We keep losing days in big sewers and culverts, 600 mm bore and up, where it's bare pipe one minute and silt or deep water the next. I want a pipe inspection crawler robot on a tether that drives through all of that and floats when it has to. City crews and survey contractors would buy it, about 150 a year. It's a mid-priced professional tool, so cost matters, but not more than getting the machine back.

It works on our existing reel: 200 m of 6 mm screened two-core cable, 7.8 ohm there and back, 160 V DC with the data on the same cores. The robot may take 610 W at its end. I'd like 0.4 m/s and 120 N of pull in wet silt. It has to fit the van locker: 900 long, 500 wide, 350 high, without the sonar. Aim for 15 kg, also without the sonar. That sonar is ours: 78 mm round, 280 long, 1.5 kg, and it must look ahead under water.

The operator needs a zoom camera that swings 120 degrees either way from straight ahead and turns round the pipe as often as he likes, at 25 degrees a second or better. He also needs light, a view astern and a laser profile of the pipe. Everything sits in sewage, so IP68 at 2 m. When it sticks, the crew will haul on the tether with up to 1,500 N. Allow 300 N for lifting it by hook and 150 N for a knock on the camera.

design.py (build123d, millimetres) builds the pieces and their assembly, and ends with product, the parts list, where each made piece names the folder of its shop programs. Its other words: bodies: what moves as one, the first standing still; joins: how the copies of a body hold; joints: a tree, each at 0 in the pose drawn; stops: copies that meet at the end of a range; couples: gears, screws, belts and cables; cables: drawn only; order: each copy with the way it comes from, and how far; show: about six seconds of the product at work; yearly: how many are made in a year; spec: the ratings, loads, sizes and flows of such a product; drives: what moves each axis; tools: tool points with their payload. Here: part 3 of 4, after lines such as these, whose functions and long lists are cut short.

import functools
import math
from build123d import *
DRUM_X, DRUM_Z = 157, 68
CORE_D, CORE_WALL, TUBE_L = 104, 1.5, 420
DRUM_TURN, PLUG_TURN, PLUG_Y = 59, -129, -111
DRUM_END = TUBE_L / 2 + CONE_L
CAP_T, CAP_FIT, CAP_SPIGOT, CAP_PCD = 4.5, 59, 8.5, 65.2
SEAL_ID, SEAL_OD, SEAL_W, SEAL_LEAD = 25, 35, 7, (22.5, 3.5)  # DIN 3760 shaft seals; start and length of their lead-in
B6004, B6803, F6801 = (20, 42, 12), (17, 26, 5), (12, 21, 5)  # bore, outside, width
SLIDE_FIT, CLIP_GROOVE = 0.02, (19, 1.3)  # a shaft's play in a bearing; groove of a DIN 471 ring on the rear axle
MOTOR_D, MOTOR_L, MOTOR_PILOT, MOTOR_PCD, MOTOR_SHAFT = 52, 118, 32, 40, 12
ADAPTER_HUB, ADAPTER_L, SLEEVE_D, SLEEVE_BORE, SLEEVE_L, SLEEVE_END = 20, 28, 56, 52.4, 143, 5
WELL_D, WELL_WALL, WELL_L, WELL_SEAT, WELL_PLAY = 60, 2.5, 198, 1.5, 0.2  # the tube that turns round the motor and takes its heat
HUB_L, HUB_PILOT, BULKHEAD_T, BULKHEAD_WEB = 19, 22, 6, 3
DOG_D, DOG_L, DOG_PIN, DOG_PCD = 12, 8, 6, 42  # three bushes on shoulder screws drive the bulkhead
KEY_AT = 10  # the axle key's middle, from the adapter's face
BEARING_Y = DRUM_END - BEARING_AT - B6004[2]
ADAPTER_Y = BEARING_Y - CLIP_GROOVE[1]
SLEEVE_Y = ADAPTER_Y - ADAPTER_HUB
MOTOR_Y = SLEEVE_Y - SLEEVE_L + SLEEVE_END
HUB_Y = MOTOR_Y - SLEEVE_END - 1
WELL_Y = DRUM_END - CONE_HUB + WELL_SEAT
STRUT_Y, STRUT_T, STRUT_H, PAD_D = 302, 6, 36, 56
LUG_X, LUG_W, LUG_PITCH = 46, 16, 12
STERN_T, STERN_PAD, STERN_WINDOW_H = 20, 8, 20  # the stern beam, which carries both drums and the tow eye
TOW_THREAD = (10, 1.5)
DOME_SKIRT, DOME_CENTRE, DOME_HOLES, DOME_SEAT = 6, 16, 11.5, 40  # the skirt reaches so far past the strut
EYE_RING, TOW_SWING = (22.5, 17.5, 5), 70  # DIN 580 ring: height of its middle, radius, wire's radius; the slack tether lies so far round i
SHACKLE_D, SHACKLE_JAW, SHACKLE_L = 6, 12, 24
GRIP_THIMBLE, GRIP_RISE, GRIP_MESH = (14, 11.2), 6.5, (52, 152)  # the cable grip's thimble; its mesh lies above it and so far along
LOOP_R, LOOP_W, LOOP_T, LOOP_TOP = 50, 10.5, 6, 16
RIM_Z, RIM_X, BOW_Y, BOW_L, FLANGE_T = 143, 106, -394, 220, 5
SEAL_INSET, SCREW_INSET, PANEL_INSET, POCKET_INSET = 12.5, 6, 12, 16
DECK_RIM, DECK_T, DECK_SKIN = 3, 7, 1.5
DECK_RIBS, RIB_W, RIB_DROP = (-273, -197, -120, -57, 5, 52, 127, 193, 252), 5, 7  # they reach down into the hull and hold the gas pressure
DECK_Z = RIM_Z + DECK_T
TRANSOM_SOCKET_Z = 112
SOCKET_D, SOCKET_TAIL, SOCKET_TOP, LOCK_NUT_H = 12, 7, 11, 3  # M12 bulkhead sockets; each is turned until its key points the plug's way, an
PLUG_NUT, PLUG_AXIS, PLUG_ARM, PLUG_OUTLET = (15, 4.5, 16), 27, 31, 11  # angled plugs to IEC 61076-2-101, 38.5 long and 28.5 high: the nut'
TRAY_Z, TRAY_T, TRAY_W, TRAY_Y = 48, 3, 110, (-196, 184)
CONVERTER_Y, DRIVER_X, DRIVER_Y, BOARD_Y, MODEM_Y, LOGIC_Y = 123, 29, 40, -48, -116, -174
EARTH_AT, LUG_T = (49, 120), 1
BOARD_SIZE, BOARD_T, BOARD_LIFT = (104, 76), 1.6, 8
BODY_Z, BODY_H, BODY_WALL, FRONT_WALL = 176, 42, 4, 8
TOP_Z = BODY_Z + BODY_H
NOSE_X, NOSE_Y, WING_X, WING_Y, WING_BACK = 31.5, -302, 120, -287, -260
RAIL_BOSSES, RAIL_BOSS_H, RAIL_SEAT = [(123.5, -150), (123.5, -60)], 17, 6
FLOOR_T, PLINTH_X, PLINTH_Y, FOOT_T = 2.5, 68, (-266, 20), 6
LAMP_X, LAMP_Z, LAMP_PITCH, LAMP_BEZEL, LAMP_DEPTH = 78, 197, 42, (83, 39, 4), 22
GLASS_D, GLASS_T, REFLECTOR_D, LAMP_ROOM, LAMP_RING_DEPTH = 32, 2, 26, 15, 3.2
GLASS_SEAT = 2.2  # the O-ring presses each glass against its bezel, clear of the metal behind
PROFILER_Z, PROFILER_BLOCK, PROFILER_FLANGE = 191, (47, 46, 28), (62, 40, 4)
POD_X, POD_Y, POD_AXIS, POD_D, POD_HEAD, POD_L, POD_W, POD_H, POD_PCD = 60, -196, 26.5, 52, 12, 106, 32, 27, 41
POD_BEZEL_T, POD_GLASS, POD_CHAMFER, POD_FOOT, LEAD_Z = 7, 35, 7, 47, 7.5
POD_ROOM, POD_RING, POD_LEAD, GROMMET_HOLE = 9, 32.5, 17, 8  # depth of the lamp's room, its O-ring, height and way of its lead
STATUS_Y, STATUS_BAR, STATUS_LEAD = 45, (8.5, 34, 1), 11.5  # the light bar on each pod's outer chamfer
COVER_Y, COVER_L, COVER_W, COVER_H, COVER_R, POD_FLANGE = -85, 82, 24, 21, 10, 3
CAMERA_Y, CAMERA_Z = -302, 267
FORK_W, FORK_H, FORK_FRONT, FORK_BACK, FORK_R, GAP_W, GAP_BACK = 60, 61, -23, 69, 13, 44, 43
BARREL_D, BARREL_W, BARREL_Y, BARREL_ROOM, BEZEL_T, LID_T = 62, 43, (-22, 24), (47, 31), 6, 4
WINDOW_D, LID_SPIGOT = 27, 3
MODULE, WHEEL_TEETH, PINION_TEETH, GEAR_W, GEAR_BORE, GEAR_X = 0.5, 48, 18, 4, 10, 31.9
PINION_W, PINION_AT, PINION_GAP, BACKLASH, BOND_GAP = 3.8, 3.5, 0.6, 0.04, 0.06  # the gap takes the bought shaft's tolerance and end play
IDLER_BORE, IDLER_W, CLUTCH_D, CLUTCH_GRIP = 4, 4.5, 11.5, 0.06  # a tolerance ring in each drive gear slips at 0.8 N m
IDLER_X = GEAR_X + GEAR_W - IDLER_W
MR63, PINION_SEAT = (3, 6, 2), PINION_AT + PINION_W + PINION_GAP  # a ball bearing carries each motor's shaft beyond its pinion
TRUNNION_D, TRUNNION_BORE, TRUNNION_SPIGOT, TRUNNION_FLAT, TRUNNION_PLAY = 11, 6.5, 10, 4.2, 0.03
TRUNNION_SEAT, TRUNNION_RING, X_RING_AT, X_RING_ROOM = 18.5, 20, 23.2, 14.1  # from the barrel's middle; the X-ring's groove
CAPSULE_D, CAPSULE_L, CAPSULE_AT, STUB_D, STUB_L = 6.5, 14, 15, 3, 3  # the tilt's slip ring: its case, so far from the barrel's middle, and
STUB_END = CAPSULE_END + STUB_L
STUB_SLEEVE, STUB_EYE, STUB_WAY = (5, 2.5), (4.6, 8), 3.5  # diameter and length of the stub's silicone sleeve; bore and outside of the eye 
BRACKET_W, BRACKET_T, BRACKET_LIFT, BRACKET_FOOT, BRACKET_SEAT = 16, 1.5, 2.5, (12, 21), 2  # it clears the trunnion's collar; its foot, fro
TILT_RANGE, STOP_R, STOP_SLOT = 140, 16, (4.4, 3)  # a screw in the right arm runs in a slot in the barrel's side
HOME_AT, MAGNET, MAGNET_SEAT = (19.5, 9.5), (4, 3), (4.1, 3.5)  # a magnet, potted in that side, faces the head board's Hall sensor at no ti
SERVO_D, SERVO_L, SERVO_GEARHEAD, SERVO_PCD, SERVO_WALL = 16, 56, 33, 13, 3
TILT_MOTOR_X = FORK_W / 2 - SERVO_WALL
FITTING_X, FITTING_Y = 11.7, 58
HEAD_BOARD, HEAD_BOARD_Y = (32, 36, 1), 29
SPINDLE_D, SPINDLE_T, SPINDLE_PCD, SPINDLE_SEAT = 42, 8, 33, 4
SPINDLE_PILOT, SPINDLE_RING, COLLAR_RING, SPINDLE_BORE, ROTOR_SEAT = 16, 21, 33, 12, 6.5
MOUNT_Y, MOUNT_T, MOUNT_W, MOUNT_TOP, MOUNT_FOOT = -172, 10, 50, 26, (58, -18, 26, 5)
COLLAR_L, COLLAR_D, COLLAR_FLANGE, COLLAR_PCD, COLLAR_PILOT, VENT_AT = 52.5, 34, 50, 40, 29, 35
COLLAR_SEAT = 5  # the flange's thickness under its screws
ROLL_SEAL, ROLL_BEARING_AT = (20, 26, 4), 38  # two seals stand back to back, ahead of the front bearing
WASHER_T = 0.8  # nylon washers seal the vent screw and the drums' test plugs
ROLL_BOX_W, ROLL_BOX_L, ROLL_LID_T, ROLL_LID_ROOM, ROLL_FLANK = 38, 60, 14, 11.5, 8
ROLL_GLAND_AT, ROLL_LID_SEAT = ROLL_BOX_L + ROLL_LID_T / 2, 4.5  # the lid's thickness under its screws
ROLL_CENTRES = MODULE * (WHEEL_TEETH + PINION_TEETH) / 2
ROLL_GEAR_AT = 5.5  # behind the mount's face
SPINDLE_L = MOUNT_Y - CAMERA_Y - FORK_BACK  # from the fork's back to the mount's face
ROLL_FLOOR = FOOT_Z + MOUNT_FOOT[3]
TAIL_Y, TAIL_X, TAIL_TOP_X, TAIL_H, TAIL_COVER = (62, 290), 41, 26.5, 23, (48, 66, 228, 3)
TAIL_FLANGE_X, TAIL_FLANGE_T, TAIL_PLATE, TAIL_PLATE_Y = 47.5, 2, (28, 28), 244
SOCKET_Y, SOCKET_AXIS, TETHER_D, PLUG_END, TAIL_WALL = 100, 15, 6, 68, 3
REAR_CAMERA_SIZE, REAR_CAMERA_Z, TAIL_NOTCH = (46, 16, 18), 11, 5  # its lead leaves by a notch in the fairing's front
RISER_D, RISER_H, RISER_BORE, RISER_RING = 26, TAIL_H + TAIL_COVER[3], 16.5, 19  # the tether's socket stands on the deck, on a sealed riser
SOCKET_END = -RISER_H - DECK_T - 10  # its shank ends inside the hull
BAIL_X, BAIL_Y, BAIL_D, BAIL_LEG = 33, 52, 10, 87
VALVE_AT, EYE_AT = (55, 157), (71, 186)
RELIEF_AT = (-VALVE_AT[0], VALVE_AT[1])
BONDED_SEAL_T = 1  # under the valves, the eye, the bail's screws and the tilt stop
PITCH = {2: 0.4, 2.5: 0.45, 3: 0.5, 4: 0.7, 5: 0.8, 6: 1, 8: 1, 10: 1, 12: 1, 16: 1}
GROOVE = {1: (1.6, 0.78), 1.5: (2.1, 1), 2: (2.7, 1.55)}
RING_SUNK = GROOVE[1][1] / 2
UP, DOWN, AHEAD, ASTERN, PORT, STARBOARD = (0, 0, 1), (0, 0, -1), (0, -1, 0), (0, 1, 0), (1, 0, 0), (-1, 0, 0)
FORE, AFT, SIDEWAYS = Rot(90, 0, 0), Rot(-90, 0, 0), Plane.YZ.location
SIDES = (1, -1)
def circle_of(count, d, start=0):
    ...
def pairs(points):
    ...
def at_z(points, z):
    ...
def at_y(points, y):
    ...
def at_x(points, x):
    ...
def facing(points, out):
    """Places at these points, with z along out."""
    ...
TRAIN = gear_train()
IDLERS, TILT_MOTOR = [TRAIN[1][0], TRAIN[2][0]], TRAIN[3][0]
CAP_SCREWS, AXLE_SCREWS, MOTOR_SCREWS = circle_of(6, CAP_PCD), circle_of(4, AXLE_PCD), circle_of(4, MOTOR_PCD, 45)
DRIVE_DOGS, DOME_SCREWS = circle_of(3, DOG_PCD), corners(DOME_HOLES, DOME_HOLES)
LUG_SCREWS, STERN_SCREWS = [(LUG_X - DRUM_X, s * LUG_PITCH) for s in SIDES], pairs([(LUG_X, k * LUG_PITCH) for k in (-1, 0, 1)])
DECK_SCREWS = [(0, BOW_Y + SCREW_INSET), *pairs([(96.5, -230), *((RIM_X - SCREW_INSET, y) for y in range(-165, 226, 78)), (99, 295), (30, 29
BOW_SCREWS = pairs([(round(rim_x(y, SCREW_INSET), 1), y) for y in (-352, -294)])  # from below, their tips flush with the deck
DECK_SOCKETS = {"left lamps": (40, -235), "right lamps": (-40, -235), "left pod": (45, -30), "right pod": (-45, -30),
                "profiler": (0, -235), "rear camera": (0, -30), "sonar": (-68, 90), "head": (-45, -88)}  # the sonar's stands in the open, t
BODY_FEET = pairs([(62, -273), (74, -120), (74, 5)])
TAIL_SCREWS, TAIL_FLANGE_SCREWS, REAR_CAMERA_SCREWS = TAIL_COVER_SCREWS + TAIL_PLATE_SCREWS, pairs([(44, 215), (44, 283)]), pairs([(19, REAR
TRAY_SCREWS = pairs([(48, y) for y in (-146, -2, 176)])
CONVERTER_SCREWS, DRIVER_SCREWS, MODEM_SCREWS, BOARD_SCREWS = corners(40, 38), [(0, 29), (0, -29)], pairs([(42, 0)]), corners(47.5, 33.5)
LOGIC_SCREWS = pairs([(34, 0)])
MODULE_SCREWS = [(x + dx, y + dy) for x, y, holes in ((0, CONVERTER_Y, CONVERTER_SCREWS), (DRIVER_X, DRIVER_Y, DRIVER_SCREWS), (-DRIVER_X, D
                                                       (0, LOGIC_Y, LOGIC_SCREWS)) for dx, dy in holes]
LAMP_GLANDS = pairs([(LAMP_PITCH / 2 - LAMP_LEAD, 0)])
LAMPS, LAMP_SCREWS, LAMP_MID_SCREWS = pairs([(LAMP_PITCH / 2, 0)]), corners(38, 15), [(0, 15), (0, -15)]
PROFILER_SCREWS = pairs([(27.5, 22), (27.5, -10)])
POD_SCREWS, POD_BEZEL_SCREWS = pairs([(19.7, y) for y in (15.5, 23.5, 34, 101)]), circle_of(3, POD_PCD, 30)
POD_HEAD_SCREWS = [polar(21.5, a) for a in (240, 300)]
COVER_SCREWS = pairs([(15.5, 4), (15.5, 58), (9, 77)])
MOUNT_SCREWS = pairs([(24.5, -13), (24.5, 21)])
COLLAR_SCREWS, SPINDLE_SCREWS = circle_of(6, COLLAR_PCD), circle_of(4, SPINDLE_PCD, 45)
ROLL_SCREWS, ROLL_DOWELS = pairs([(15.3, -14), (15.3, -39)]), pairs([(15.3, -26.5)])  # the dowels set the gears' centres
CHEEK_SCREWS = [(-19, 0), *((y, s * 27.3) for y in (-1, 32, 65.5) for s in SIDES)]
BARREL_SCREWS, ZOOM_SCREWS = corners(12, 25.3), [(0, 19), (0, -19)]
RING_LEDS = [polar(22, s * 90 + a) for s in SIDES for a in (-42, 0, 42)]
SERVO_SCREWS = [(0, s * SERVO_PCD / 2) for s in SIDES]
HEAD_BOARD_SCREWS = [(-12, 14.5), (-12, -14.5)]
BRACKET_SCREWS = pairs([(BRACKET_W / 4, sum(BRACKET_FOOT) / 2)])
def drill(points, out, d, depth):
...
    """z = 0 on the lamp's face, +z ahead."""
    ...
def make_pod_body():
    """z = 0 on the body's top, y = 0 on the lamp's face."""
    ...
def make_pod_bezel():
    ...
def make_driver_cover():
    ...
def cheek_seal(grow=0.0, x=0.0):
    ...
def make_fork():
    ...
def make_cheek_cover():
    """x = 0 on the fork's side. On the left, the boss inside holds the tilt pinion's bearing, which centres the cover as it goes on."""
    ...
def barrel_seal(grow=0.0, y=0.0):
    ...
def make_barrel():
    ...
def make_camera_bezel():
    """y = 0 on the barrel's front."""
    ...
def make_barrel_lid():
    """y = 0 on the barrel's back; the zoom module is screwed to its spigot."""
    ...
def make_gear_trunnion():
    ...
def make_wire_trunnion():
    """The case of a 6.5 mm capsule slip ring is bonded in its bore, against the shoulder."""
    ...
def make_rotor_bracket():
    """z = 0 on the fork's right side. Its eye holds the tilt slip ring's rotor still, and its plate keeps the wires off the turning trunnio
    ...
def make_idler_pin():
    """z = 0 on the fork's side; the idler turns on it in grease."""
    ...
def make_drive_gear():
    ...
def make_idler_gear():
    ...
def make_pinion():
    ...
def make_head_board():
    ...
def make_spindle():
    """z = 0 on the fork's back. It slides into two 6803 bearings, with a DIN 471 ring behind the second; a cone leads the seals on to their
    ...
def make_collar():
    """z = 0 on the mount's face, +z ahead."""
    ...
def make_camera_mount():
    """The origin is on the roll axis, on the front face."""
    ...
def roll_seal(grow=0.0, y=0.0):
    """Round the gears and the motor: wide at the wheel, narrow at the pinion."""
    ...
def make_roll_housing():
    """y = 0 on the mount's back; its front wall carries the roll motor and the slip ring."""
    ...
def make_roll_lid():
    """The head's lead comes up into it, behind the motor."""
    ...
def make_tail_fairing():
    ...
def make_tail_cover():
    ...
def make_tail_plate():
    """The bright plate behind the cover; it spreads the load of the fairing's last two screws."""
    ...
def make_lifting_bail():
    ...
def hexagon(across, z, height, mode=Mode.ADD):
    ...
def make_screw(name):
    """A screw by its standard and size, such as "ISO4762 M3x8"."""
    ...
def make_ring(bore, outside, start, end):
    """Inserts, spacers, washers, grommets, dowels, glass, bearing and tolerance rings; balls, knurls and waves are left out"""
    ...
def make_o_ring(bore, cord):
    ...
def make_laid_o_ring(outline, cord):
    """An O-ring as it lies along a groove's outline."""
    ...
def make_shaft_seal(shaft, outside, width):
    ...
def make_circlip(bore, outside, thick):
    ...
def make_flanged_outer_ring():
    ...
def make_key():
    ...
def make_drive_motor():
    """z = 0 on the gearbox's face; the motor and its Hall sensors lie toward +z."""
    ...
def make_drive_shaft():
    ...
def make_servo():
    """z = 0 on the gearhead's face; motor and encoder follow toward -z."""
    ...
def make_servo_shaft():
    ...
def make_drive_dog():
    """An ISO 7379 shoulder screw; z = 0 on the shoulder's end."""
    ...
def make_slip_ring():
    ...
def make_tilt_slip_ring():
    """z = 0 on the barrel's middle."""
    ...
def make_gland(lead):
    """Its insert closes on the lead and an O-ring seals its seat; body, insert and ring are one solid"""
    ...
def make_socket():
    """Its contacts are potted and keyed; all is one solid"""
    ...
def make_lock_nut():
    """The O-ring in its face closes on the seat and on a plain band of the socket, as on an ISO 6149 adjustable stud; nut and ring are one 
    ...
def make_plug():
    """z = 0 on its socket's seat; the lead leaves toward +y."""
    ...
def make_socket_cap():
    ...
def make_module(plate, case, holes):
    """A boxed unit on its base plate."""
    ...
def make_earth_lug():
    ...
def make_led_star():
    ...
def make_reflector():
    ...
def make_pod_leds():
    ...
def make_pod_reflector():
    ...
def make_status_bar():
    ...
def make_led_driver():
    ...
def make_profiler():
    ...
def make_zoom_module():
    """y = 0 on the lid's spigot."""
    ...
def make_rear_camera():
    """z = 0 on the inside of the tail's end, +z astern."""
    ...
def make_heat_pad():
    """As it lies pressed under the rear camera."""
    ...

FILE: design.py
def make_relief_valve():
    with BuildPart() as part:
        hexagon(13, 0, 3)
        turn((0, -6), (8, -6, 0.4), (8, 0), (12, 0), (12, 4.2, 0.8), (4, 4.2), (4, 3.2), (0, 3.2))
    return part.part


def make_fill_valve():
    with BuildPart() as part:
        turn((0, -6), (8, -6, 0.4), (8, 0), (15, 0), (15, 2.2, 0.6), (7, 2.2), (7, 13, 0.6), (0, 13))
        hexagon(8, 4, 8)
    return part.part


def make_vent_screw():
    with BuildPart() as part:
        turn((0, -5), (4, -5, 0.4), (4, 0), (6.5, 0), (6.5, 8), (11, 8, 0.5), (11, 11.5, 0.5), (0, 11.5))
    return part.part

def make_deck_valve():
    with BuildPart() as part:
        turn((0, -6), (8, -6, 0.4), (8, 0), (10, 0), (10, 17, 1), (5, 17), (5, 22), (0, 22))
        hexagon(12, 0, 5)
    return part.part


def make_valve_lever():
    with BuildPart() as part:
        extrude(rounded(span(26), span(6), 2.8, Plane.XY.offset(18)), 6)
        boss([(0, 0, 17)], UP, 9, 7)
        drill([(0, 0, 17)], DOWN, 5, 5)
    return part.part


def make_deck_eye():
    with BuildPart() as part:
        turn((0, -8), (6, -8, 0.5), (6, 0), (12, 0), (12, 2), (6, 4.5), (0, 4.5))
        with Locations((0, 0, 11.5)):
            Torus(7, 2.2, rotation=(90, 0, 0))
    return part.part


def make_tow_eye():
    with BuildPart() as part:
        turn((0, -17), (TOW_THREAD[0], -17, 0.6), (TOW_THREAD[0], 0), (25, 0), (25, 4), (12, 9), (0, 9))
        with Locations((0, 0, EYE_RING[0])):
            Torus(*EYE_RING[1:], rotation=(90, 0, 0))
    return part.part


def make_shackle():
    """The pin's axis is z, the bow lies toward +x."""
    r, root, bend = (SHACKLE_JAW + SHACKLE_D) / 2, SHACKLE_D * 0.7, SHACKLE_D / 2 + SHACKLE_L - SHACKLE_JAW / 2
    with BuildPart() as part:
        with BuildLine(Plane.XZ) as path:
            Line((root, -r), (bend, -r))
            CenterArc((bend, 0), r, -90, 180)
            Line((bend, r), (root, r))
        sweep(disc(SHACKLE_D, Plane((root, 0, -r), z_dir=PORT)), path.wire())
        for s, out in zip(SIDES, (UP, DOWN)):
            boss([(0, 0, s * (SHACKLE_JAW / 2 - 0.2))], out, 2 * SHACKLE_D, SHACKLE_D + 0.4)
        drill([(0, 0, 0)], DOWN, SHACKLE_D + 0.2, 2 * r)
        drill([(0, 0, 0)], UP, SHACKLE_D, 2 * r)
    return part.part


def make_shackle_pin():
    end = SHACKLE_JAW / 2 + SHACKLE_D + 0.2
    with BuildPart() as part:
        turn((0, -end), (SHACKLE_D, -end, 0.5), (SHACKLE_D, end), (8.5, end), (8.5, end + 4, 0.5), (0, end + 4))
        hexagon(3, end + 4, -2.5, Mode.SUBTRACT)
    return part.part


def make_cable_grip():
    """The origin is in its solid thimble, the mesh lies toward +x."""
    (d, width), (start, end) = GRIP_THIMBLE, GRIP_MESH
    with BuildPart() as part:
        boss([(0, 0, -width / 2)], UP, d, width)
        boss([(0, 0, 0)], PORT, 6, start + 12)
        boss([(start, 0, GRIP_RISE)], PORT, TETHER_D + 2, end - start)
        drill([(end, 0, GRIP_RISE)], PORT, TETHER_D, end - start)
        drill([(0, 0, width / 2)], UP, SHACKLE_D + 0.2, width)
    return part.part


def make_tether_socket():
    with BuildPart() as part:
        turn((0, SOCKET_END), (16, SOCKET_END, 0.6), (16, 0), (20, 0), (20, SOCKET_AXIS + 10, 2), (0, SOCKET_AXIS + 10))
        hexagon(22, 0, 4)
        boss([(0, 0, SOCKET_AXIS)], ASTERN, 16, 24)
    return part.part


def make_tether_plug():
    with BuildPart() as part:
        turn((16, 14), (22, 14, 1), (22, 32, 1), (18, 32), (18, 50, 1), (13, 50), (9, PLUG_END), (0, PLUG_END), (0, 24), (16, 24))
        drill(at_z(circle_of(12, 23), 32), UP, 2.4, 18)
    return part.part


def make_socket_nut():
    with BuildPart() as part:
        hexagon(24, 0, 8)
        drill([(0, 0, 8)], UP, 16, 8)
    return part.part


# ---------------------------------------------------------------- where things stand
HULL, BODY, DECK = Pos(0, 0, RIM_Z), Pos(0, 0, BODY_Z), Pos(0, 0, DECK_Z)
HEAD, MOUNT = Pos(0, CAMERA_Y, CAMERA_Z), Pos(0, MOUNT_Y, CAMERA_Z)
DRUMS = [Pos(s * DRUM_X, 0, DRUM_Z) * AFT * Rot(0, 0, s * DRUM_TURN) for s in SIDES]
TUBES = [drum * Rot(0, 0, s * PLUG_TURN) for drum, s in zip(DRUMS, SIDES)]
PLUGS = [tube * Pos(CORE_D / 2, 0, PLUG_Y) * Rot(0, 90, 0) for tube in TUBES]
FLIGHTS = [[drum * Rot(0, 0, start) for start in (0, 180)] for drum in DRUMS]
# The four drum ends, each with +z outward and the hull toward -x: left rear, right rear, left front, right front
ENDS = [Location(Plane((s * DRUM_X, 0, DRUM_Z), x_dir=(s, 0, 0), z_dir=out)) for out in (ASTERN, AHEAD) for s in SIDES]
REARS, FRONTS = ENDS[:2], ENDS[2:]
STERN = Pos(0, STRUT_Y, DRUM_Z) * AFT
TOW_EYE = STERN * Pos(0, 0, STERN_T)
# The shackle's bow lies round the eye's wire, and its pin carries the grip's thimble
EYE_WIRE = Pos(0, STRUT_Y + STERN_T + EYE_RING[0], DRUM_Z) * Rot(0, 0, 90 + TOW_SWING) * Pos(EYE_RING[1] + 0.5, 0, 0)
GRIP = EYE_WIRE * Pos(SHACKLE_L + (SHACKLE_D - SHACKLE_JAW) / 2 - 0.05, 0, 0)
SHACKLE = GRIP * Rot(0, 0, 180)
# The motor leads' sockets: in the two rear axles, then in the transom
MOTOR_SOCKETS = [end * Pos(0, 0, STRUT_Y + STERN_PAD) * Rot(0, 0, 90) for end in REARS]
MOTOR_SOCKETS += [Location(Plane((s * LUG_X, STRUT_Y, TRANSOM_SOCKET_Z), x_dir=(0, 0, s), z_dir=ASTERN)) for s in SIDES]
ON_DECK = {name: DECK * Pos(*at) * Rot(0, 0, 180 * (name in ("head", "sonar"))) for name, at in DECK_SOCKETS.items()}
LAMP_SOCKETS, DATA_SOCKETS = [ON_DECK[f"{side} {name}"] for name in ("lamps", "pod") for side in ("left", "right")], [ON_DECK[name] for name in ("profiler", "rear camera", "sonar")]
LAMP_PLACES = [Pos(s * LAMP_X, WING_Y, LAMP_Z) * FORE for s in SIDES]
LAMP_AXES = [place * Pos(*p) * Rot(0, 0, -90 * s) for place in LAMP_PLACES for p, s in zip(LAMPS, SIDES)]
PROFILER = Pos(0, NOSE_Y, PROFILER_Z) * FORE
PODS, COVERS = [Pos(s * POD_X, POD_Y, TOP_Z) for s in SIDES], [Pos(s * POD_X, COVER_Y, TOP_Z) for s in SIDES]
POD_FACES = [pod * Pos(0, 0, POD_AXIS) * FORE for pod in PODS]
STATUS_BARS = [pod * Pos(s * (POD_W - POD_CHAMFER) / 2, STATUS_Y, POD_H - POD_CHAMFER / 2) * Rot(0, s * 45, 0) for pod, s in zip(PODS, SIDES)]
CHEEKS = [HEAD * Rot(0, a, 0) * Pos(FORK_W / 2, 0, 0) for a in (0, 180)]
TRUNNIONS = [HEAD * Rot(0, a, 0) * SIDEWAYS for a in (0, 180)]
TILT_GEARS = [HEAD * SIDEWAYS * Pos(*centre, IDLER_X if centre in IDLERS else GEAR_X) * Rot(0, 0, angle) for centre, angle in TRAIN]
TILT_SERVO = HEAD * SIDEWAYS * Pos(*TILT_MOTOR, TILT_MOTOR_X)
TILT_PINION, TILT_STOP = TILT_SERVO * Rot(0, 0, TRAIN[3][1]), HEAD * Plane((-FORK_W / 2, 0, -STOP_R), z_dir=STARBOARD).location
HEAD_BOARD_AT = HEAD * Location(Plane((-FORK_W / 2 - 0.5, HEAD_BOARD_Y, 0), x_dir=AHEAD, z_dir=STARBOARD))
ROTOR_BRACKET = HEAD * Location(Plane((-FORK_W / 2, 0, 0), x_dir=AHEAD, z_dir=STARBOARD))
BEZEL, LID = HEAD * Pos(0, BARREL_Y[0], 0), HEAD * Pos(0, BARREL_Y[1], 0)
SPINDLE, COLLAR, ROLL_BOX = HEAD * Pos(0, FORK_BACK, 0) * AFT * Rot(0, 0, 90), MOUNT * FORE, MOUNT * Pos(0, MOUNT_T, 0)
ROLL_SERVO = ROLL_BOX * Pos(0, SERVO_WALL, -ROLL_CENTRES) * FORE
ROLL_PINION = ROLL_SERVO * Rot(0, 0, 90 + 180 / PINION_TEETH)
DRIVE_GEARS = [TILT_GEARS[0], COLLAR * Pos(0, 0, -ROLL_GEAR_AT - GEAR_W) * Rot(0, 0, -90)]
HEAD_VALVES = [HEAD * Pos(-s * FITTING_X, FITTING_Y, FORK_H / 2) for s in SIDES]
TRAY_TOP, TAIL_TOP = TRAY_Z + TRAY_T, DECK_Z + TAIL_H
BOARD = Pos(0, BOARD_Y, TRAY_Z + BOARD_LIFT)
RISER = DECK * Pos(0, SOCKET_Y, 0)
SOCKET = RISER * Pos(0, 0, RISER_H)
REAR_CAMERA = Pos(0, TAIL_Y[1] - TAIL_WALL, DECK_Z + REAR_CAMERA_Z) * AFT


def along(places, z):
    return [place * Pos(0, 0, z) for place in places]


def turned(places):
    return [place * Rot(180, 0, 0) for place in places]


def spots(places, points, out=UP):
    """The places of fasteners at these points of each of several pieces."""
    return [place * spot for place in places for spot in facing(points, out)]


# Screws by their job. Those in the drums, struts and gear trains are set with threadlocker.
SCREWS = {
    "Cap screw": "ISO10642 M2.5x10", "Axle screw": "ISO10642 M4x12", "Rear axle screw": "ISO10642 M4x14", "Strut screw": "ISO10642 M4x14", "Loop screw": "ISO7380 M4x20", "Stern screw": "ISO4762 M4x16",
    "Dome screw": "ISO4762 M3x45", "Sonar screw": "ISO4026 M3x12",
    "Motor screw": "ISO4762 M5x12", "Sleeve screw": "ISO10642 M2.5x6", "Adapter set screw": "ISO4026 M5x6", "Hub set screw": "ISO4026 M4x6", "Test plug": "ISO4017 M4x6",
    "Deck screw": "ISO4762 M4x8", "Bow screw": "ISO10642 M3x8", "Earth screw": "ISO4762 M3x4",
    "Tray screw": "ISO4762 M4x8", "Module screw": "ISO4762 M3x5", "Board screw": "ISO4762 M3x6", "Bail screw": "ISO4762 M5x25",
    "Foot screw": "ISO4762 M3x10", "Rail screw": "ISO4762 M3x12", "Lamp screw": "ISO4762 M2.5x6", "Lamp housing screw": "ISO4762 M2.5x8", "Profiler screw": "ISO4762 M2.5x8",
    "Pod screw": "ISO4762 M3x8", "Pod head screw": "ISO10642 M3x20", "Pod bezel screw": "ISO4762 M3x10", "Driver cover screw": "ISO4762 M3x8", "Mount screw": "ISO4762 M3x10",
    "Cheek screw": "ISO4762 M2x6", "Bezel screw": "ISO4762 M2x10", "Lid screw": "ISO4762 M2x6", "Zoom screw": "ISO4762 M2x6", "Servo screw": "ISO10642 M2x6", "Head board screw": "ISO4762 M2x6",
    "Spindle screw": "ISO4762 M3x8", "Collar screw": "ISO4762 M2.5x10", "Roll housing screw": "ISO4762 M3x70", "Stop screw": "ISO4762 M4x12", "Bracket screw": "ISO4762 M2x6",
    "Tail screw": "ISO4762 M3x30", "Tail flange screw": "ISO4762 M3x6", "Rear camera screw": "ISO7380 M3x8"}


def screws(job, places):
    return [place * make_screw(SCREWS[job]) for place in places]


def copies(piece, places):
    return [place * piece for place in places]


if __name__ == "__main__":
    left_mid, left_end, right_mid, right_end = make_left_mid_flight(), make_left_end_flight(), make_right_mid_flight(), make_right_end_flight()
    servo, servo_shaft, socket, angled_plug = make_servo(), make_servo_shaft(), make_socket(), make_plug()
    caps, outer, stern_outer = along(ENDS, DRUM_END), STRUT_Y + STRUT_T, STRUT_Y + STERN_PAD
    roll_bearings, pinion_seats = [COLLAR, COLLAR * Pos(0, 0, ROLL_BEARING_AT)], along([TILT_PINION, ROLL_PINION], PINION_SEAT)
    pod_inserts, cover_inserts, mount_inserts = top_inserts()
    assembly = Compound(children=[
        HULL * make_hull(),  # Hull-1
        HULL * Pos(0, 0, -GROOVE[2][1] / 2) * make_laid_o_ring(rim(SEAL_INSET), 2),  # Hull seal-1
        HULL * make_deck(),  # Deck-1
        *screws("Deck screw", spots([HULL], at_z(DECK_SCREWS, DECK_RIM))),  # Deck screw
        *screws("Bow screw", spots([HULL], at_z(BOW_SCREWS, -FLANGE_T), DOWN)),  # Bow screw
        *copies(socket, LAMP_SOCKETS),  # Lamp socket
        *copies(angled_plug, LAMP_SOCKETS),  # Lamp plug
        *copies(socket, DATA_SOCKETS),  # Data socket
        *copies(angled_plug, DATA_SOCKETS[:2]),  # Data plug
        ON_DECK["sonar"] * make_socket_cap(),  # Socket cap-1
        ON_DECK["head"] * socket,  # Head socket-1
        ON_DECK["head"] * angled_plug,  # Head plug-1
        *copies(socket, MOTOR_SOCKETS),  # Motor socket
        *copies(angled_plug, MOTOR_SOCKETS),  # Motor plug
        *copies(make_lock_nut(), [*MOTOR_SOCKETS, *ON_DECK.values()]),  # Lock nut
        DECK * Pos(0, BAIL_Y, 0) * make_lifting_bail(),  # Lifting bail-1
        *copies(make_ring(5.1, 10, 0, BONDED_SEAL_T), spots([HULL], at_z(pairs([(BAIL_X, BAIL_Y)]), -RIB_DROP), DOWN)),  # Bail seal
        *screws("Bail screw", spots([HULL], at_z(pairs([(BAIL_X, BAIL_Y)]), -RIB_DROP - BONDED_SEAL_T), DOWN)),  # Bail screw
        *copies(make_ring(8.1, 14, 0, BONDED_SEAL_T), [DECK * Pos(*VALVE_AT), DECK * Pos(*RELIEF_AT), *HEAD_VALVES]),  # Valve seal
        DECK * Pos(*RELIEF_AT, BONDED_SEAL_T) * make_relief_valve(),  # Hull relief valve-1
        DECK * Pos(*VALVE_AT, BONDED_SEAL_T) * make_deck_valve(),  # Deck valve-1
        DECK * Pos(*VALVE_AT, BONDED_SEAL_T) * make_valve_lever(),  # Valve lever-1
        DECK * Pos(*EYE_AT) * make_ring(6.1, 11, 0, BONDED_SEAL_T),  # Eye seal-1
        DECK * Pos(*EYE_AT, BONDED_SEAL_T) * make_deck_eye(),  # Deck eye-1
        Pos(0, 0, TRAY_Z) * make_tray(),  # Tray-1
        *screws("Tray screw", facing(at_z(TRAY_SCREWS, TRAY_TOP), UP)),  # Tray screw
        Pos(0, CONVERTER_Y, TRAY_TOP) * make_module((88, 90), (70, 90, 25), CONVERTER_SCREWS),  # Power converter-1
        *copies(make_module((44, 66), (44, 50, 21), DRIVER_SCREWS), [Pos(s * DRIVER_X, DRIVER_Y, TRAY_TOP) for s in SIDES]),  # Motor driver
        Pos(0, MODEM_Y, TRAY_TOP) * make_module((92, 44), (76, 44, 17), MODEM_SCREWS),  # Modem-1
        Pos(0, LOGIC_Y, TRAY_TOP) * make_module((76, 40), (60, 40, 14), LOGIC_SCREWS),  # Logic converter-1
        *screws("Module screw", facing(at_z(MODULE_SCREWS, TRAY_TOP + 2), UP)),  # Module screw
        Pos(*EARTH_AT, TRAY_TOP) * make_earth_lug(),  # Earth lug-1
        *screws("Earth screw", [Pos(*EARTH_AT, TRAY_TOP + LUG_T)]),  # Earth screw
        *copies(make_ring(3, 4.2, 0, BOARD_LIFT), spots([BOARD], at_z(BOARD_SCREWS, -BOARD_LIFT))),  # Standoff
        BOARD * make_controller_board(),  # Controller board-1
        *screws("Board screw", spots([BOARD], at_z(BOARD_SCREWS, BOARD_T))),  # Board screw
        *copies(make_drum_tube(), TUBES),  # Drum tube
        *copies(make_drum_cone(), along(ENDS, TUBE_L / 2)),  # Drum cone
        *copies(left_mid, FLIGHTS[0]),  # Left mid flight
        *copies(right_mid, FLIGHTS[1]),  # Right mid flight
        *copies(left_end, [start * Rot(a, 0, 0) for a in (0, 180) for start in FLIGHTS[0]]),  # Left end flight
        *copies(right_end, [start * Rot(a, 0, 0) for a in (0, 180) for start in FLIGHTS[1]]),  # Right end flight
        *copies(make_motor_well(), along(REARS, WELL_Y)),  # Motor well
        *copies(make_bulkhead(), along(REARS, WELL_Y - WELL_L)),  # Bulkhead
        *copies(make_plug_boss(), PLUGS),  # Plug boss
        *copies(make_ring(4.3, 9, 0, WASHER_T), along(PLUGS, 0.8)),  # Plug washer
        *screws("Test plug", along(PLUGS, 0.8 + WASHER_T)),  # Test plug
        *copies(make_drum_cap(), caps),  # Drum cap
        *copies(make_o_ring(55, 2), along(caps, -5.35)),  # Cap O-ring
        *screws("Cap screw", spots(caps, at_z(CAP_SCREWS, CAP_T))),  # Cap screw
        *copies(make_shaft_seal(SEAL_ID, SEAL_OD, SEAL_W), turned(along(caps, CAP_T - SEAL_W) + along(caps, CAP_T))),  # Drum seal
        *copies(make_ring(27.6, B6004[1], 0, B6004[2]), along(ENDS, BEARING_Y)),  # Drum bearing outer ring
        *copies(make_ring(B6004[0], 27, 0, B6004[2]), along(ENDS, BEARING_Y)),  # Drum bearing inner ring
        *copies(make_circlip(37, 44.5, 1.75), along(ENDS, BEARING_Y - 1.75)),  # Bearing circlip
        *copies(make_rear_axle(), along(REARS, STRUT_Y)),  # Rear axle
        *copies(make_front_axle(), along(FRONTS, STRUT_Y)),  # Front axle
        *copies(make_circlip(CLIP_GROOVE[0], 23, 1.2), along(REARS, BEARING_Y - 1.2)),  # Axle circlip
        *copies(make_key(), [end * Pos(B6004[0] / 2 - 3.5, 0, ADAPTER_Y - KEY_AT) for end in REARS]),  # Axle key
        *copies(make_motor_adapter(), along(REARS, ADAPTER_Y)),  # Motor adapter
        *screws("Adapter set screw", spots(REARS, [(-B6004[0] / 2 - 6, 0, ADAPTER_Y - KEY_AT)], STARBOARD)),  # Adapter set screw
        *copies(make_motor_sleeve(), along(REARS, SLEEVE_Y)),  # Motor sleeve
        *screws("Sleeve screw", [end * facing([point], out)[0] for end in REARS for point, out in sleeve_screws(SLEEVE_Y - 4.5)]),  # Sleeve screw
        *copies(make_drive_motor(), along(REARS, MOTOR_Y)),  # Drive motor
        *copies(make_drive_shaft(), along(REARS, MOTOR_Y)),  # Drive shaft
        *screws("Motor screw", spots(REARS, at_z(MOTOR_SCREWS, MOTOR_Y - SLEEVE_END), DOWN)),  # Motor screw
        *copies(make_drive_hub(), along(REARS, HUB_Y)),  # Drive hub
        *screws("Hub set screw", spots(REARS, [(-MOTOR_SHAFT / 2 - 6, 0, HUB_Y - 8)], STARBOARD)),  # Hub set screw
        *copies(make_ring(DOG_PIN, DOG_D, 0, DOG_L), spots(REARS, at_z(DRIVE_DOGS, HUB_Y - HUB_L), DOWN)),  # Drive bush
        *copies(make_drive_dog(), spots(REARS, at_z(DRIVE_DOGS, HUB_Y - HUB_L), DOWN)),  # Drive dog
        *copies(make_strut(), along(FRONTS, STRUT_Y)),  # Strut
        *screws("Axle screw", spots(FRONTS, at_z(AXLE_SCREWS, outer))),  # Axle screw
        *screws("Strut screw", spots(FRONTS, at_z(LUG_SCREWS, outer))),  # Strut screw
        STERN * make_stern_beam(),  # Stern beam-1
        *screws("Stern screw", spots([STERN], at_z(STERN_SCREWS, STERN_PAD))),  # Stern screw
        *screws("Rear axle screw", spots(REARS, at_z(AXLE_SCREWS, stern_outer))),  # Rear axle screw
        TOW_EYE * make_tow_eye(),  # Tow eye-1
        SHACKLE * make_shackle(),  # Shackle-1
        SHACKLE * make_shackle_pin(),  # Shackle pin-1
        GRIP * make_cable_grip(),  # Cable grip-1
        Pos(0, -outer, DRUM_Z) * FORE * make_bow_loop(),  # Bow loop-1
        *screws("Loop screw", spots(FRONTS, [(LUG_X - DRUM_X, 0, outer + LOOP_T)])),  # Loop screw
        *screws("Sonar screw", facing([(0, -outer - LOOP_T / 2, DRUM_Z - LOOP_R + LOOP_W - 12)], DOWN)),  # Sonar screw
        *copies(make_nose_dome(), along(FRONTS, outer)),  # Nose dome
        *copies(make_tail_dome(), along(REARS, stern_outer)),  # Tail dome
        *screws("Dome screw", spots(along(REARS, stern_outer) + along(FRONTS, outer), at_z(DOME_SCREWS, DOME_SEAT))),  # Dome screw
        BODY * make_body_tray(),  # Body tray-1
        *screws("Foot screw", spots([DECK], at_z(BODY_FEET, FOOT_T))),  # Foot screw
        BODY * make_body_shell(),  # Body shell-1
        *copies(make_ring(3, 4, -6, 0), spots([BODY], at_z(pairs(RAIL_BOSSES), 0))),  # Rail insert
        *screws("Rail screw", spots([BODY], at_z(pairs(RAIL_BOSSES), RAIL_SEAT))),  # Rail screw
        *copies(make_ring(3, 4, -6, 0), spots([BODY], at_z(pod_inserts + cover_inserts + mount_inserts, BODY_H))),  # Top insert
        *copies(make_ring(2.5, 3.5, -5, 0), spots([BODY], front_inserts(), AHEAD)),  # Front insert
        *copies(make_headlamp_housing(), LAMP_PLACES),  # Headlamp housing
        *copies(make_gland(3), spots(LAMP_PLACES, at_z(LAMP_GLANDS, -LAMP_DEPTH), DOWN)),  # Lamp gland
        *copies(make_led_star(), along(LAMP_AXES, -LAMP_ROOM)),  # Headlamp LED
        *copies(make_reflector(), along(LAMP_AXES, 1.6 - LAMP_ROOM)),  # Reflector
        *copies(make_o_ring(27, 1.5), along(LAMP_AXES, -(GLASS_T + LAMP_RING_DEPTH) / 2)),  # Lamp O-ring
        *copies(make_ring(0, GLASS_D, -GLASS_T, 0), LAMP_AXES),  # Lamp glass
        *copies(make_headlamp_bezel(), LAMP_PLACES),  # Headlamp bezel
        *screws("Lamp housing screw", spots(LAMP_PLACES, at_z(LAMP_MID_SCREWS, LAMP_BEZEL[2] - 2.2))),  # Lamp housing screw
        *screws("Lamp screw", spots(LAMP_PLACES, at_z(LAMP_SCREWS, LAMP_BEZEL[2] - 2.2))),  # Lamp screw
        PROFILER * make_profiler(),  # Laser profiler-1
        PROFILER * make_profiler_housing(),  # Profiler housing-1
        *screws("Profiler screw", spots([PROFILER], at_z(PROFILER_SCREWS, PROFILER_FLANGE[2]))),  # Profiler screw
        *copies(make_pod_body(), PODS),  # Pod body
        *copies(make_pod_head(), POD_FACES),  # Pod head
        *screws("Pod head screw", spots(POD_FACES, at_z(POD_HEAD_SCREWS, 0))),  # Pod head screw
        *copies(make_ring(3, 7.5, -14, 0), [face * Pos(0, POD_LEAD - POD_AXIS, -POD_ROOM) for face in POD_FACES]),  # Pod grommet
        *copies(make_pod_leds(), along(POD_FACES, -POD_ROOM)),  # Pod LEDs
        *copies(make_pod_reflector(), along(POD_FACES, 1.6 - POD_ROOM)),  # Pod reflector
        *copies(make_o_ring(POD_RING - 1.5, 1.5), along(POD_FACES, (GLASS_SEAT - GLASS_T - GROOVE[1.5][1]) / 2)),  # Pod O-ring
        *copies(make_ring(0, POD_GLASS, GLASS_SEAT - GLASS_T, GLASS_SEAT), POD_FACES),  # Pod glass
        *copies(make_pod_bezel(), POD_FACES),  # Pod bezel
        *screws("Pod bezel screw", spots(POD_FACES, at_z(POD_BEZEL_SCREWS, POD_BEZEL_T - 3))),  # Pod bezel screw
        *screws("Pod screw", spots(PODS, at_z(POD_SCREWS, POD_FLANGE))),  # Pod screw
        *copies(make_ring(5, GROMMET_HOLE + 0.4, -4, 0), spots(PODS, [(0, POD_L, LEAD_Z)], ASTERN) + spots(COVERS, [(0, 0, LEAD_Z)], AHEAD)),  # Lead grommet
        *copies(make_status_bar(), STATUS_BARS),  # Light bar
        *copies(make_led_driver(), COVERS),  # LED driver
        *copies(make_driver_cover(), COVERS),  # Driver cover
        *screws("Driver cover screw", spots(COVERS, at_z(COVER_SCREWS, POD_FLANGE))),  # Driver cover screw
        MOUNT * make_camera_mount(),  # Camera mount-1
        *screws("Mount screw", spots([MOUNT], at_z(MOUNT_SCREWS, ROLL_FLOOR))),  # Mount screw
        COLLAR * make_collar(),  # Collar-1
        COLLAR * Pos(0, 0, -RING_SUNK) * make_o_ring(COLLAR_RING - 1, 1),  # Collar O-ring-1
        *screws("Collar screw", spots([COLLAR], at_z(COLLAR_SCREWS, COLLAR_SEAT))),  # Collar screw
        MOUNT * Pos(0, -VENT_AT, COLLAR_D / 2 - WASHER_T) * make_ring(4.3, 9, 0, WASHER_T),  # Vent washer-1
        MOUNT * Pos(0, -VENT_AT, COLLAR_D / 2) * make_vent_screw(),  # Vent screw-1
        *copies(make_ring(20.4, B6803[1], 0, B6803[2]), roll_bearings),  # Roll bearing outer ring
        *copies(make_ring(B6803[0], 19.9, 0, B6803[2]), roll_bearings),  # Roll bearing inner ring
        *copies(make_shaft_seal(*ROLL_SEAL), along([COLLAR], COLLAR_L - 2 * ROLL_SEAL[2]) + turned(along([COLLAR], COLLAR_L))),  # Roll seal
        SPINDLE * make_spindle(),  # Spindle-1
        SPINDLE * Pos(0, 0, -RING_SUNK) * make_o_ring(SPINDLE_RING - 1, 1),  # Spindle O-ring-1
        *screws("Spindle screw", spots([SPINDLE], at_z(SPINDLE_SCREWS, SPINDLE_SEAT))),  # Spindle screw
        SPINDLE * Pos(0, 0, SPINDLE_L) * make_circlip(16.2, 19.8, 1),  # Spindle circlip-1
        *copies(make_ring(0, 3, 0, 8), spots([ROLL_BOX], at_y(ROLL_DOWELS, -4.5), ASTERN)),  # Roll dowel
        ROLL_BOX * make_roll_housing(),  # Roll housing-1

        *copies(make_laid_o_ring(roll_seal(), 1), [ROLL_BOX * Pos(0, y, 0) for y in (RING_SUNK, ROLL_BOX_L - RING_SUNK)]),  # Roll housing seal
        ROLL_BOX * Pos(0, ROLL_BOX_L, 0) * make_roll_lid(),  # Roll lid-1
        *screws("Roll housing screw", spots([ROLL_BOX], at_y(ROLL_SCREWS, ROLL_BOX_L + ROLL_LID_SEAT), ASTERN)),  # Roll housing screw
        ROLL_BOX * Pos(0, ROLL_GLAND_AT, ROLL_FLOOR) * Rot(180, 0, 0) * make_gland(6),  # Roll gland-1
        ROLL_BOX * AFT * make_slip_ring(),  # Slip ring-1
        ROLL_BOX * AFT * make_ring(0, 5, -5.5, 9.9),  # Slip ring rotor-1
        ROLL_BOX * AFT * make_ring(5, 7, -5.5, -0.5),  # Rotor sleeve-1
        ROLL_SERVO * servo,  # Roll motor-1
        ROLL_PINION * servo_shaft,  # Roll motor shaft-1
        TILT_SERVO * servo,  # Tilt motor-1
        TILT_PINION * servo_shaft,  # Tilt motor shaft-1
        *screws("Servo screw", spots([TILT_SERVO, ROLL_SERVO], at_z(SERVO_SCREWS, SERVO_WALL))),  # Servo screw
        *copies(make_drive_gear(), DRIVE_GEARS),  # Drive gear
        *copies(make_ring(GEAR_BORE - CLUTCH_GRIP, CLUTCH_D + CLUTCH_GRIP, 0, GEAR_W), DRIVE_GEARS),  # Slip clutch
        *copies(make_idler_gear(), TILT_GEARS[1:3]),  # Idler gear
        *copies(make_pinion(), along([TILT_PINION, ROLL_PINION], PINION_AT)),  # Pinion
        *copies(make_ring(4.8, MR63[1], 0, MR63[2]), pinion_seats),  # Pinion bearing outer ring
        *copies(make_ring(MR63[0], 4.2, 0, MR63[2]), pinion_seats),  # Pinion bearing inner ring
        *copies(make_idler_pin(), spots([HEAD], at_x(IDLERS, FORK_W / 2), PORT)),  # Idler pin
        HEAD * make_fork(),  # Fork-1
        HEAD_VALVES[0] * Pos(0, 0, BONDED_SEAL_T) * make_relief_valve(),  # Relief valve-1
        HEAD_VALVES[1] * Pos(0, 0, BONDED_SEAL_T) * make_fill_valve(),  # Fill valve-1
        TILT_STOP * make_ring(4.1, 7, 0, BONDED_SEAL_T),  # Stop seal-1
        *screws("Stop screw", along([TILT_STOP], BONDED_SEAL_T)),  # Stop screw
        *copies(make_o_ring(10.82, 1.78), along(TRUNNIONS, X_RING_AT + 1)),  # Tilt seal
        *copies(make_ring(TRUNNION_D, X_RING_ROOM - 0.1, 2, 2.7), along(TRUNNIONS, X_RING_AT)),  # Back-up ring
        *copies(make_flanged_outer_ring(), along(TRUNNIONS, FORK_W / 2 - 3.9)),  # Tilt bearing outer ring
        *copies(make_ring(F6801[0], 14.9, 0, F6801[2]), along(TRUNNIONS, FORK_W / 2 - 3.9)),  # Tilt bearing inner ring
        TRUNNIONS[0] * make_gear_trunnion(),  # Gear trunnion-1
        TRUNNIONS[1] * make_wire_trunnion(),  # Wire trunnion-1
        *copies(make_o_ring(8.5, 1), along(TRUNNIONS, TRUNNION_RING)),  # Trunnion O-ring
        *copies(make_circlip(9.6, 13.2, 1), along(TRUNNIONS, BARREL_ROOM[1] / 2 - 1)),  # Trunnion circlip
        TRUNNIONS[1] * make_tilt_slip_ring(),  # Tilt slip ring-1
        TRUNNIONS[1] * make_ring(0, STUB_D, CAPSULE_AT + 1.1, STUB_END),  # Tilt slip ring rotor-1
        TRUNNIONS[1] * make_ring(STUB_D, STUB_SLEEVE[0], STUB_END - STUB_SLEEVE[1], STUB_END),  # Tilt rotor sleeve-1
        ROTOR_BRACKET * make_rotor_bracket(),  # Rotor bracket-1
        *screws("Bracket screw", spots([ROTOR_BRACKET], at_z(BRACKET_SCREWS, BRACKET_SEAT))),  # Bracket screw
        HEAD_BOARD_AT * make_head_board(),  # Head board-1
        *copies(make_ring(2.2, 5, 0, 0.5), spots([HEAD], [(-FORK_W / 2, HEAD_BOARD_Y + y, z) for y, z in HEAD_BOARD_SCREWS], STARBOARD)),  # Board spacer
        *screws("Head board screw", spots([HEAD_BOARD_AT], at_z([(-y, z) for y, z in HEAD_BOARD_SCREWS], HEAD_BOARD[2]))),  # Head board screw
        *copies(make_laid_o_ring(cheek_seal(), 1), [cheek * Pos(-RING_SUNK, 0, 0) for cheek in CHEEKS]),  # Cheek seal
        *copies(make_cheek_cover(), CHEEKS),  # Cheek cover
        *screws("Cheek screw", spots(CHEEKS, at_x(CHEEK_SCREWS, 2.5), PORT)),  # Cheek screw
        HEAD * make_barrel(),  # Barrel-1
        HEAD * facing([(MAGNET_SEAT[1] - BARREL_W / 2, *HOME_AT)], STARBOARD)[0] * make_ring(0, MAGNET[0], 0, MAGNET[1]),  # Home magnet-1
        *copies(make_laid_o_ring(barrel_seal(), 1), [BEZEL * Pos(0, RING_SUNK, 0), LID * Pos(0, -RING_SUNK, 0)]),  # Barrel seal
        BEZEL * make_camera_bezel(),  # Camera bezel-1
        BEZEL * FORE * make_ring(0, 30, 0, GLASS_T),  # Camera window-1
        BEZEL * AFT * make_ring(25, 29.6, 0, 0.3),  # Window heater-1
        *copies(make_ring(0, 3.9, 0, 3.5), spots([BEZEL], at_y(RING_LEDS, 0), AHEAD)),  # Ring LED
        *screws("Bezel screw", spots([BEZEL], at_y(BARREL_SCREWS, -BEZEL_T), AHEAD)),  # Bezel screw
        LID * make_barrel_lid(),  # Barrel lid-1
        *screws("Lid screw", spots([LID], at_y(BARREL_SCREWS, LID_T / 2), ASTERN)),  # Lid screw
        LID * Pos(0, -LID_SPIGOT, 0) * make_zoom_module(),  # Zoom camera-1
        *screws("Zoom screw", spots([LID], at_y(ZOOM_SCREWS, -LID_SPIGOT - 2), AHEAD)),  # Zoom screw
        DECK * make_tail_fairing(),  # Tail fairing-1
        *screws("Tail flange screw", spots([DECK], at_z(TAIL_FLANGE_SCREWS, TAIL_FLANGE_T))),  # Tail flange screw
        Pos(0, 0, TAIL_TOP) * make_tail_cover(),  # Tail cover-1
        Pos(0, 0, TAIL_TOP) * make_tail_plate(),  # Tail plate-1
        *screws("Tail screw", facing(at_z(TAIL_SCREWS, TAIL_TOP + TAIL_COVER[3]), UP)),  # Tail screw
        SOCKET * make_tether_socket(),  # Tether socket-1
        RISER * make_socket_riser(),  # Socket riser-1
        *copies(make_o_ring(RISER_RING - 1, 1), [RISER * Pos(0, 0, z) for z in (RING_SUNK, RISER_H - RING_SUNK)]),  # Riser O-ring
        RISER * Pos(0, 0, -DECK_T - 8) * make_socket_nut(),  # Socket nut-1
        SOCKET * Pos(0, 0, SOCKET_AXIS) * AFT * make_tether_plug(),  # Tether plug-1
        DECK * Pos(0, TAIL_Y[1] - TAIL_WALL - REAR_CAMERA_SIZE[2] / 2, 0) * make_heat_pad(),  # Heat pad-1
        REAR_CAMERA * make_rear_camera(),  # Rear camera-1
        *screws("Rear camera screw", spots([DECK], at_y(REAR_CAMERA_SCREWS, TAIL_Y[1]), ASTERN)),  # Rear camera screw
    ])

# ---------------------------------------------------------------- the product
BLACK, RED, STEEL = "#17181b paint", "#c8282a paint", "stainless steel"
DYED_BLACK, DYED_RED, ANODISED = "#17181b anodised aluminium", "#ab1830 anodised aluminium", "anodised aluminium"
AL, AL_SHEET, STAINLESS = "aluminium 6061-T6", "aluminium 5052-H32", "stainless steel 303"
MADE = [
    ("aluminium A356", BLACK, ["Hull"]),
    (AL, DYED_BLACK, ["Deck", "Drum tube", "Drum cone", "Plug boss", "Drum cap", "Strut", "Bow loop", "Stern beam", "Motor sleeve", "Headlamp housing", "Headlamp bezel", "Pod body", "Pod head",
                      "Pod bezel", "Camera mount", "Roll housing", "Roll lid", "Motor well", "Bulkhead", "Socket riser"]),
    (AL_SHEET, DYED_BLACK, ["Left mid flight", "Right mid flight", "Left end flight", "Right end flight", "Tail cover", "Lifting bail"]),
    (AL, DYED_RED, ["Fork", "Cheek cover", "Barrel", "Camera bezel", "Barrel lid"]),
    (AL, "aluminium", ["Motor adapter", "Drive hub"]), (AL, ANODISED, ["Collar"]),
    (AL_SHEET, "aluminium", ["Tray"]), (AL_SHEET, ANODISED, ["Tail plate"]),
    ("stainless steel 420", STEEL, ["Front axle", "Rear axle"]), (STAINLESS, STEEL, ["Spindle", "Gear trunnion", "Wire trunnion", "Idler pin"]),
    ("brass C360", "brass", ["Drive gear", "Idler gear", "Pinion"]),
    ("HDPE", "#17181b plastic", ["Nose dome", "Tail dome"]), ("acetal (POM)", "#17181b plastic", ["Profiler housing", "Driver cover"]),
    ("ABS", RED, ["Body shell"]), ("PA12", RED, ["Tail fairing"]), ("PA12", BLACK, ["Body tray"]), ("PA12", "white plastic", ["Rotor bracket"]),
    ("FR4", "green", ["Controller board", "Head board"])]


def thread(male, d, start, end, pitch=None):
    return {"male": male, "d": d, "pitch": pitch or PITCH[d], "from": start, "to": end}


def unit(name, material, finish, grams=None, threads=None, **more):
    return {"bought": name, "material": material, "finish": finish, **({"grams": grams} if grams else {}), **({"threads": threads} if threads else {}), **more}


def seal(name):
    return unit(name, "rubber FKM", "black rubber")


def gland(lead):
    return unit(f"cable gland M10x1 for {lead} mm, low profile, with O-ring, IP68", "stainless steel 316", STEEL, threads=[thread(True, 10, [0, 0, 0], [0, 0, -7])])


def connector(name, poles):
    """A socket and its plug; each kind has a keying of its own."""
    return {f"{name} socket": unit(f"positionable bulkhead socket M12x1, {poles}, potted, IP68", "stainless steel 316", STEEL, 10, [thread(True, SOCKET_D, [0, 0, SOCKET_TOP], [0, 0, -SOCKET_TAIL])]),
            f"{name} plug": unit(f"keyed angled plug M12x1, {poles}, moulded on its lead, IP68", "PA6", "black plastic", 15, COUPLING_NUT)}


def bonded_seal(d):
    return unit(f"bonded seal washer M{d} with FKM lip", "stainless steel 316", STEEL)


def circlip(size):
    return unit(f"circlip {size}", "spring steel", "blackened steel", flexible=True)


COUPLING_NUT = [thread(False, SOCKET_D, [0, 0, PLUG_NUT[1]], [0, 0, SOCKET_TOP])]
GEARMOTOR = "brushless DC motor 52 mm, 48 V 150 W, with 26:1 gearhead, Hall sensors and winding thermistor"
SERVO = "coreless DC motor 16 mm, 12 V 2 W, with five-stage 415:1 gearhead of 0.3 N m and encoder"
SERVO_THREADS = [thread(False, 2, [x, y, 0], [x, y, -4]) for x, y in SERVO_SCREWS]
SLIP_RING, BALL_VALVE = "capsule slip ring 12.5 mm, 12 ways 2 A", "gas filling valve M8x1 with lever"
TILT_SLIP_RING = "capsule slip ring 6.5 mm, 12 ways 1 A, gold contacts, with stranded PTFE wires AWG 32"
D_SHACKLE, SHACKLE_THREAD = "D-shackle 6 mm with socket-head pin, 200 kg", ([0, 0, -SHACKLE_JAW / 2], [0, 0, -SHACKLE_JAW / 2 - SHACKLE_D])
M8 = [thread(True, 8, [0, 0, 0], [0, 0, -6])]
BOUGHT = {
    **{job: {"bought": name, "finish": STEEL} for job, name in SCREWS.items()},
    "Bow screw": {"bought": SCREWS["Bow screw"], "finish": "blackened steel"},  # A2 stainless like all the screws, but black-oxided
    "Lamp gland": gland(3), "Roll gland": gland(6), "Socket cap": unit("sealing cap M12x1, IP68", "PA6", "black plastic", threads=COUPLING_NUT),
    **connector("Lamp", "4 poles 4 A"), **connector("Data", "8 poles 2 A"), **connector("Head", "17 poles 1.5 A"), **connector("Motor", "3 poles 10 A and 7 poles 1 A"),
    "Lock nut": unit("sealing lock nut M12x1 with O-ring", "stainless steel 316", STEEL, threads=[thread(False, SOCKET_D, [0, 0, 0], [0, 0, LOCK_NUT_H])]),
    **dict.fromkeys(["Drum bearing outer ring", "Drum bearing inner ring"], {"bought": "BEARING 6004"}),
    **dict.fromkeys(["Roll bearing outer ring", "Roll bearing inner ring"], {"bought": "BEARING 6803"}),
    **dict.fromkeys(["Tilt bearing outer ring", "Tilt bearing inner ring"], unit("flanged ball bearing F6801 12x21x5", "bearing steel 100Cr6", "steel")),
    **dict.fromkeys(["Pinion bearing outer ring", "Pinion bearing inner ring"], unit("ball bearing MR63 3x6x2", "bearing steel 100Cr6", "steel")),
    **dict.fromkeys(["Rail insert", "Top insert"], {"bought": "INSERT M3x6"}),
    "Front insert": {"bought": "INSERT M2.5x5"}, "Standoff": {"bought": "STANDOFF M3x8"},
    "Plug washer": {"bought": "NYLON M4"}, "Vent washer": {"bought": "NYLON M4"}, "Roll dowel": {"bought": "ISO2338 3x8"}, "Home magnet": {"bought": "MAGNET 4x3"},
    "Board spacer": unit("nylon spacer 2.2x5x0.5", "PA6", "white plastic"), "Socket nut": {"bought": "ISO4035 M16x1", "finish": STEEL},
    "Cap O-ring": {"bought": "ORING 55x2"}, "Lamp O-ring": {"bought": "ORING 27x1.5"}, "Pod O-ring": {"bought": "ORING 31x1.5"}, "Collar O-ring": {"bought": "ORING 32x1"}, "Spindle O-ring": {"bought": "ORING 20x1"},
    "Riser O-ring": {"bought": "ORING 18x1"}, "Trunnion O-ring": {"bought": "ORING 8.5x1"},
    "Hull seal": seal("O-ring 505x2 FKM"), "Cheek seal": seal("O-ring 76x1 FKM"), "Barrel seal": seal("O-ring 45x1 FKM"), "Roll housing seal": seal("O-ring 38x1 FKM"),
    "Drum seal": seal("shaft lip seal 25x35x7 FKM, 5 bar, stainless spring"), "Roll seal": seal("shaft lip seal 20x26x4 FKM, 5 bar"), "Tilt seal": seal("X-ring 10.82x1.78 FKM, double-acting"),
    "Back-up ring": unit("back-up ring 11x14x0.7", "acetal (POM)", "white plastic"), "Slip clutch": unit("tolerance ring 10x11.5x4, slipping at 0.8 N m", "stainless spring steel 301", STEEL, 0.3),
    "Drive bush": unit("coupling bush 6x12x8, polyurethane 92 Shore A", "rubber", "#d9a520 plastic"),
    "Drive dog": unit("shoulder screw ISO 7379 6x8, M5", "stainless steel 303", STEEL, threads=[thread(True, 5, [0, 0, 0], [0, 0, -9.5])]),
    "Rotor sleeve": unit("silicone sleeve 5x7x5", "silicone", "grey rubber"), "Earth lug": unit("toothed ring terminal M3", "brass C260", "brass"),
    "Pod grommet": seal("cable sealing grommet 3x7.5x14"), "Lead grommet": seal("cable grommet 5x8.4x4"),
    "Bearing circlip": circlip("DIN 472 42x1.75"), "Axle circlip": circlip("DIN 471 20x1.2"), "Spindle circlip": circlip("DIN 471 17x1"), "Trunnion circlip": circlip("DIN 471 10x1"),
    "Stop seal": bonded_seal(4), "Bail seal": bonded_seal(5), "Eye seal": bonded_seal(6), "Valve seal": bonded_seal(8),
    "Axle key": unit("parallel key DIN 6885 A 6x6x14", "steel C45", "steel"),
    "Drive motor": unit(GEARMOTOR, "steel C45", "dark grey paint", 1050, [thread(False, 5, [x, y, 0], [x, y, 10]) for x, y in MOTOR_SCREWS]), "Drive shaft": unit(GEARMOTOR, "steel C45", "steel", 50),
    "Roll motor": unit(SERVO, "steel C45", "steel", 36, SERVO_THREADS), "Roll motor shaft": unit(SERVO, "steel C45", "steel", 1),
    "Tilt motor": unit(SERVO, "steel C45", "steel", 36, SERVO_THREADS), "Tilt motor shaft": unit(SERVO, "steel C45", "steel", 1),
    "Slip ring": unit(SLIP_RING, "PC", "black plastic", 8), "Slip ring rotor": unit(SLIP_RING, "PC", "black plastic", 2),
    "Tilt slip ring": unit(TILT_SLIP_RING, "PC", "black plastic", 1.5), "Tilt slip ring rotor": unit(TILT_SLIP_RING, "PC", "black plastic", 0.5),
    "Tilt rotor sleeve": unit("silicone sleeve 3x5x2.5", "silicone", "grey rubber"),
    "Power converter": unit("isolated DC-DC converter 160 V to 48 V 600 W, working from 100 V, with input fuse and line filter", AL, "aluminium", 300),
    "Logic converter": unit("isolated DC-DC converter 160 V to 24 V 75 W, working from 60 V, with input fuse", AL, "aluminium", 60),
    "Motor driver": unit("brushless motor driver 48 V 10 A, with enable input, current monitor and fault outputs, I2t limit and limits for phase and supply current", AL, "blue paint", 70),
    "Modem": unit("two-wire modem with powered Ethernet switch, its ports limited to 0.6 A each, and serial port 12 V 3 W", "ABS", "grey plastic", 60),
    "Headlamp LED": unit("power LED 2 W on notched aluminium star, with 24 V current regulator", AL, "#f4f0d0 paint", 3), "Reflector": unit("LED reflector 26 mm", "PC", "chrome"),
    "Lamp glass": unit("toughened glass window 32x2, ground to 0.1", "glass", "clear"), "Pod glass": unit("toughened glass window 35x2, ground to 0.1", "glass", "clear"), "Camera window": unit("sapphire glass window 30x2", "glass", "clear"),
    "Pod LEDs": unit("LED module 28 mm, 3 x 2 W", AL, "#f4f0d0 paint", 4), "Pod reflector": unit("triple LED reflector 28 mm", "PC", "chrome"),
    "LED driver": unit("potted LED driver 24 V 700 mA, IP68", "ABS", "black plastic", 18), "Light bar": unit("potted LED light bar 24 V 0.2 W, cyan, IP68", "PC", "#19d7ea plastic"),
    "Ring LED": unit("white LED 4 mm 20 mA, potted", "PC", "dark grey plastic"), "Window heater": unit("foil heater 12 V 1 W, self-limiting, with thermostat and thermal fuse", "PET", "orange plastic"),
    "Zoom camera": unit("10x zoom camera module 2 MP 12 V 3 W, with gravity sensor", "ABS", "#1d3320 plastic", 45),
    "Laser profiler": unit("laser scanner for pipe profiles 12 V 2 W, IP68", "PC", "#0d0e10 plastic", 110),
    "Rear camera": unit("rear camera 2 MP with two LEDs 12 V 5 W, IP68", AL, "black paint", 35, [thread(False, 3, [x, 0, 0], [x, 0, -7]) for x, _ in REAR_CAMERA_SCREWS]),
    "Heat pad": unit("soft thermal gap pad 40x16x4, 3 W/mK, self-adhesive", "silicone", "grey rubber", 8),
    "Relief valve": unit("pressure relief valve M8x1, 1 bar", "stainless steel 316", STEEL, threads=M8), "Fill valve": unit("gas filling valve M8x1 with cap", "stainless steel 316", STEEL, threads=M8),
    "Hull relief valve": unit("pressure relief valve M8x1, 0.7 bar", "stainless steel 316", STEEL, threads=M8),
    "Tow eye": unit("eye bolt DIN 580 M10, 230 kg", "stainless steel 316", STEEL, threads=[thread(True, TOW_THREAD[0], [0, 0, 0], [0, 0, -17], TOW_THREAD[1])]),
    "Shackle": unit(D_SHACKLE, "stainless steel 316", STEEL, threads=[thread(False, SHACKLE_D, *SHACKLE_THREAD)]),
    "Shackle pin": unit(D_SHACKLE, "stainless steel 316", STEEL, threads=[thread(True, SHACKLE_D, *SHACKLE_THREAD)]),
    "Cable grip": unit("lace-up mesh cable grip for 5 to 8 mm, with offset eye on a solid thimble, 200 kg", "stainless steel 316", STEEL, 22),
    "Deck valve": unit(BALL_VALVE, "stainless steel 316", STEEL, threads=M8), "Valve lever": unit(BALL_VALVE, "PA6", "#d8242a plastic"),
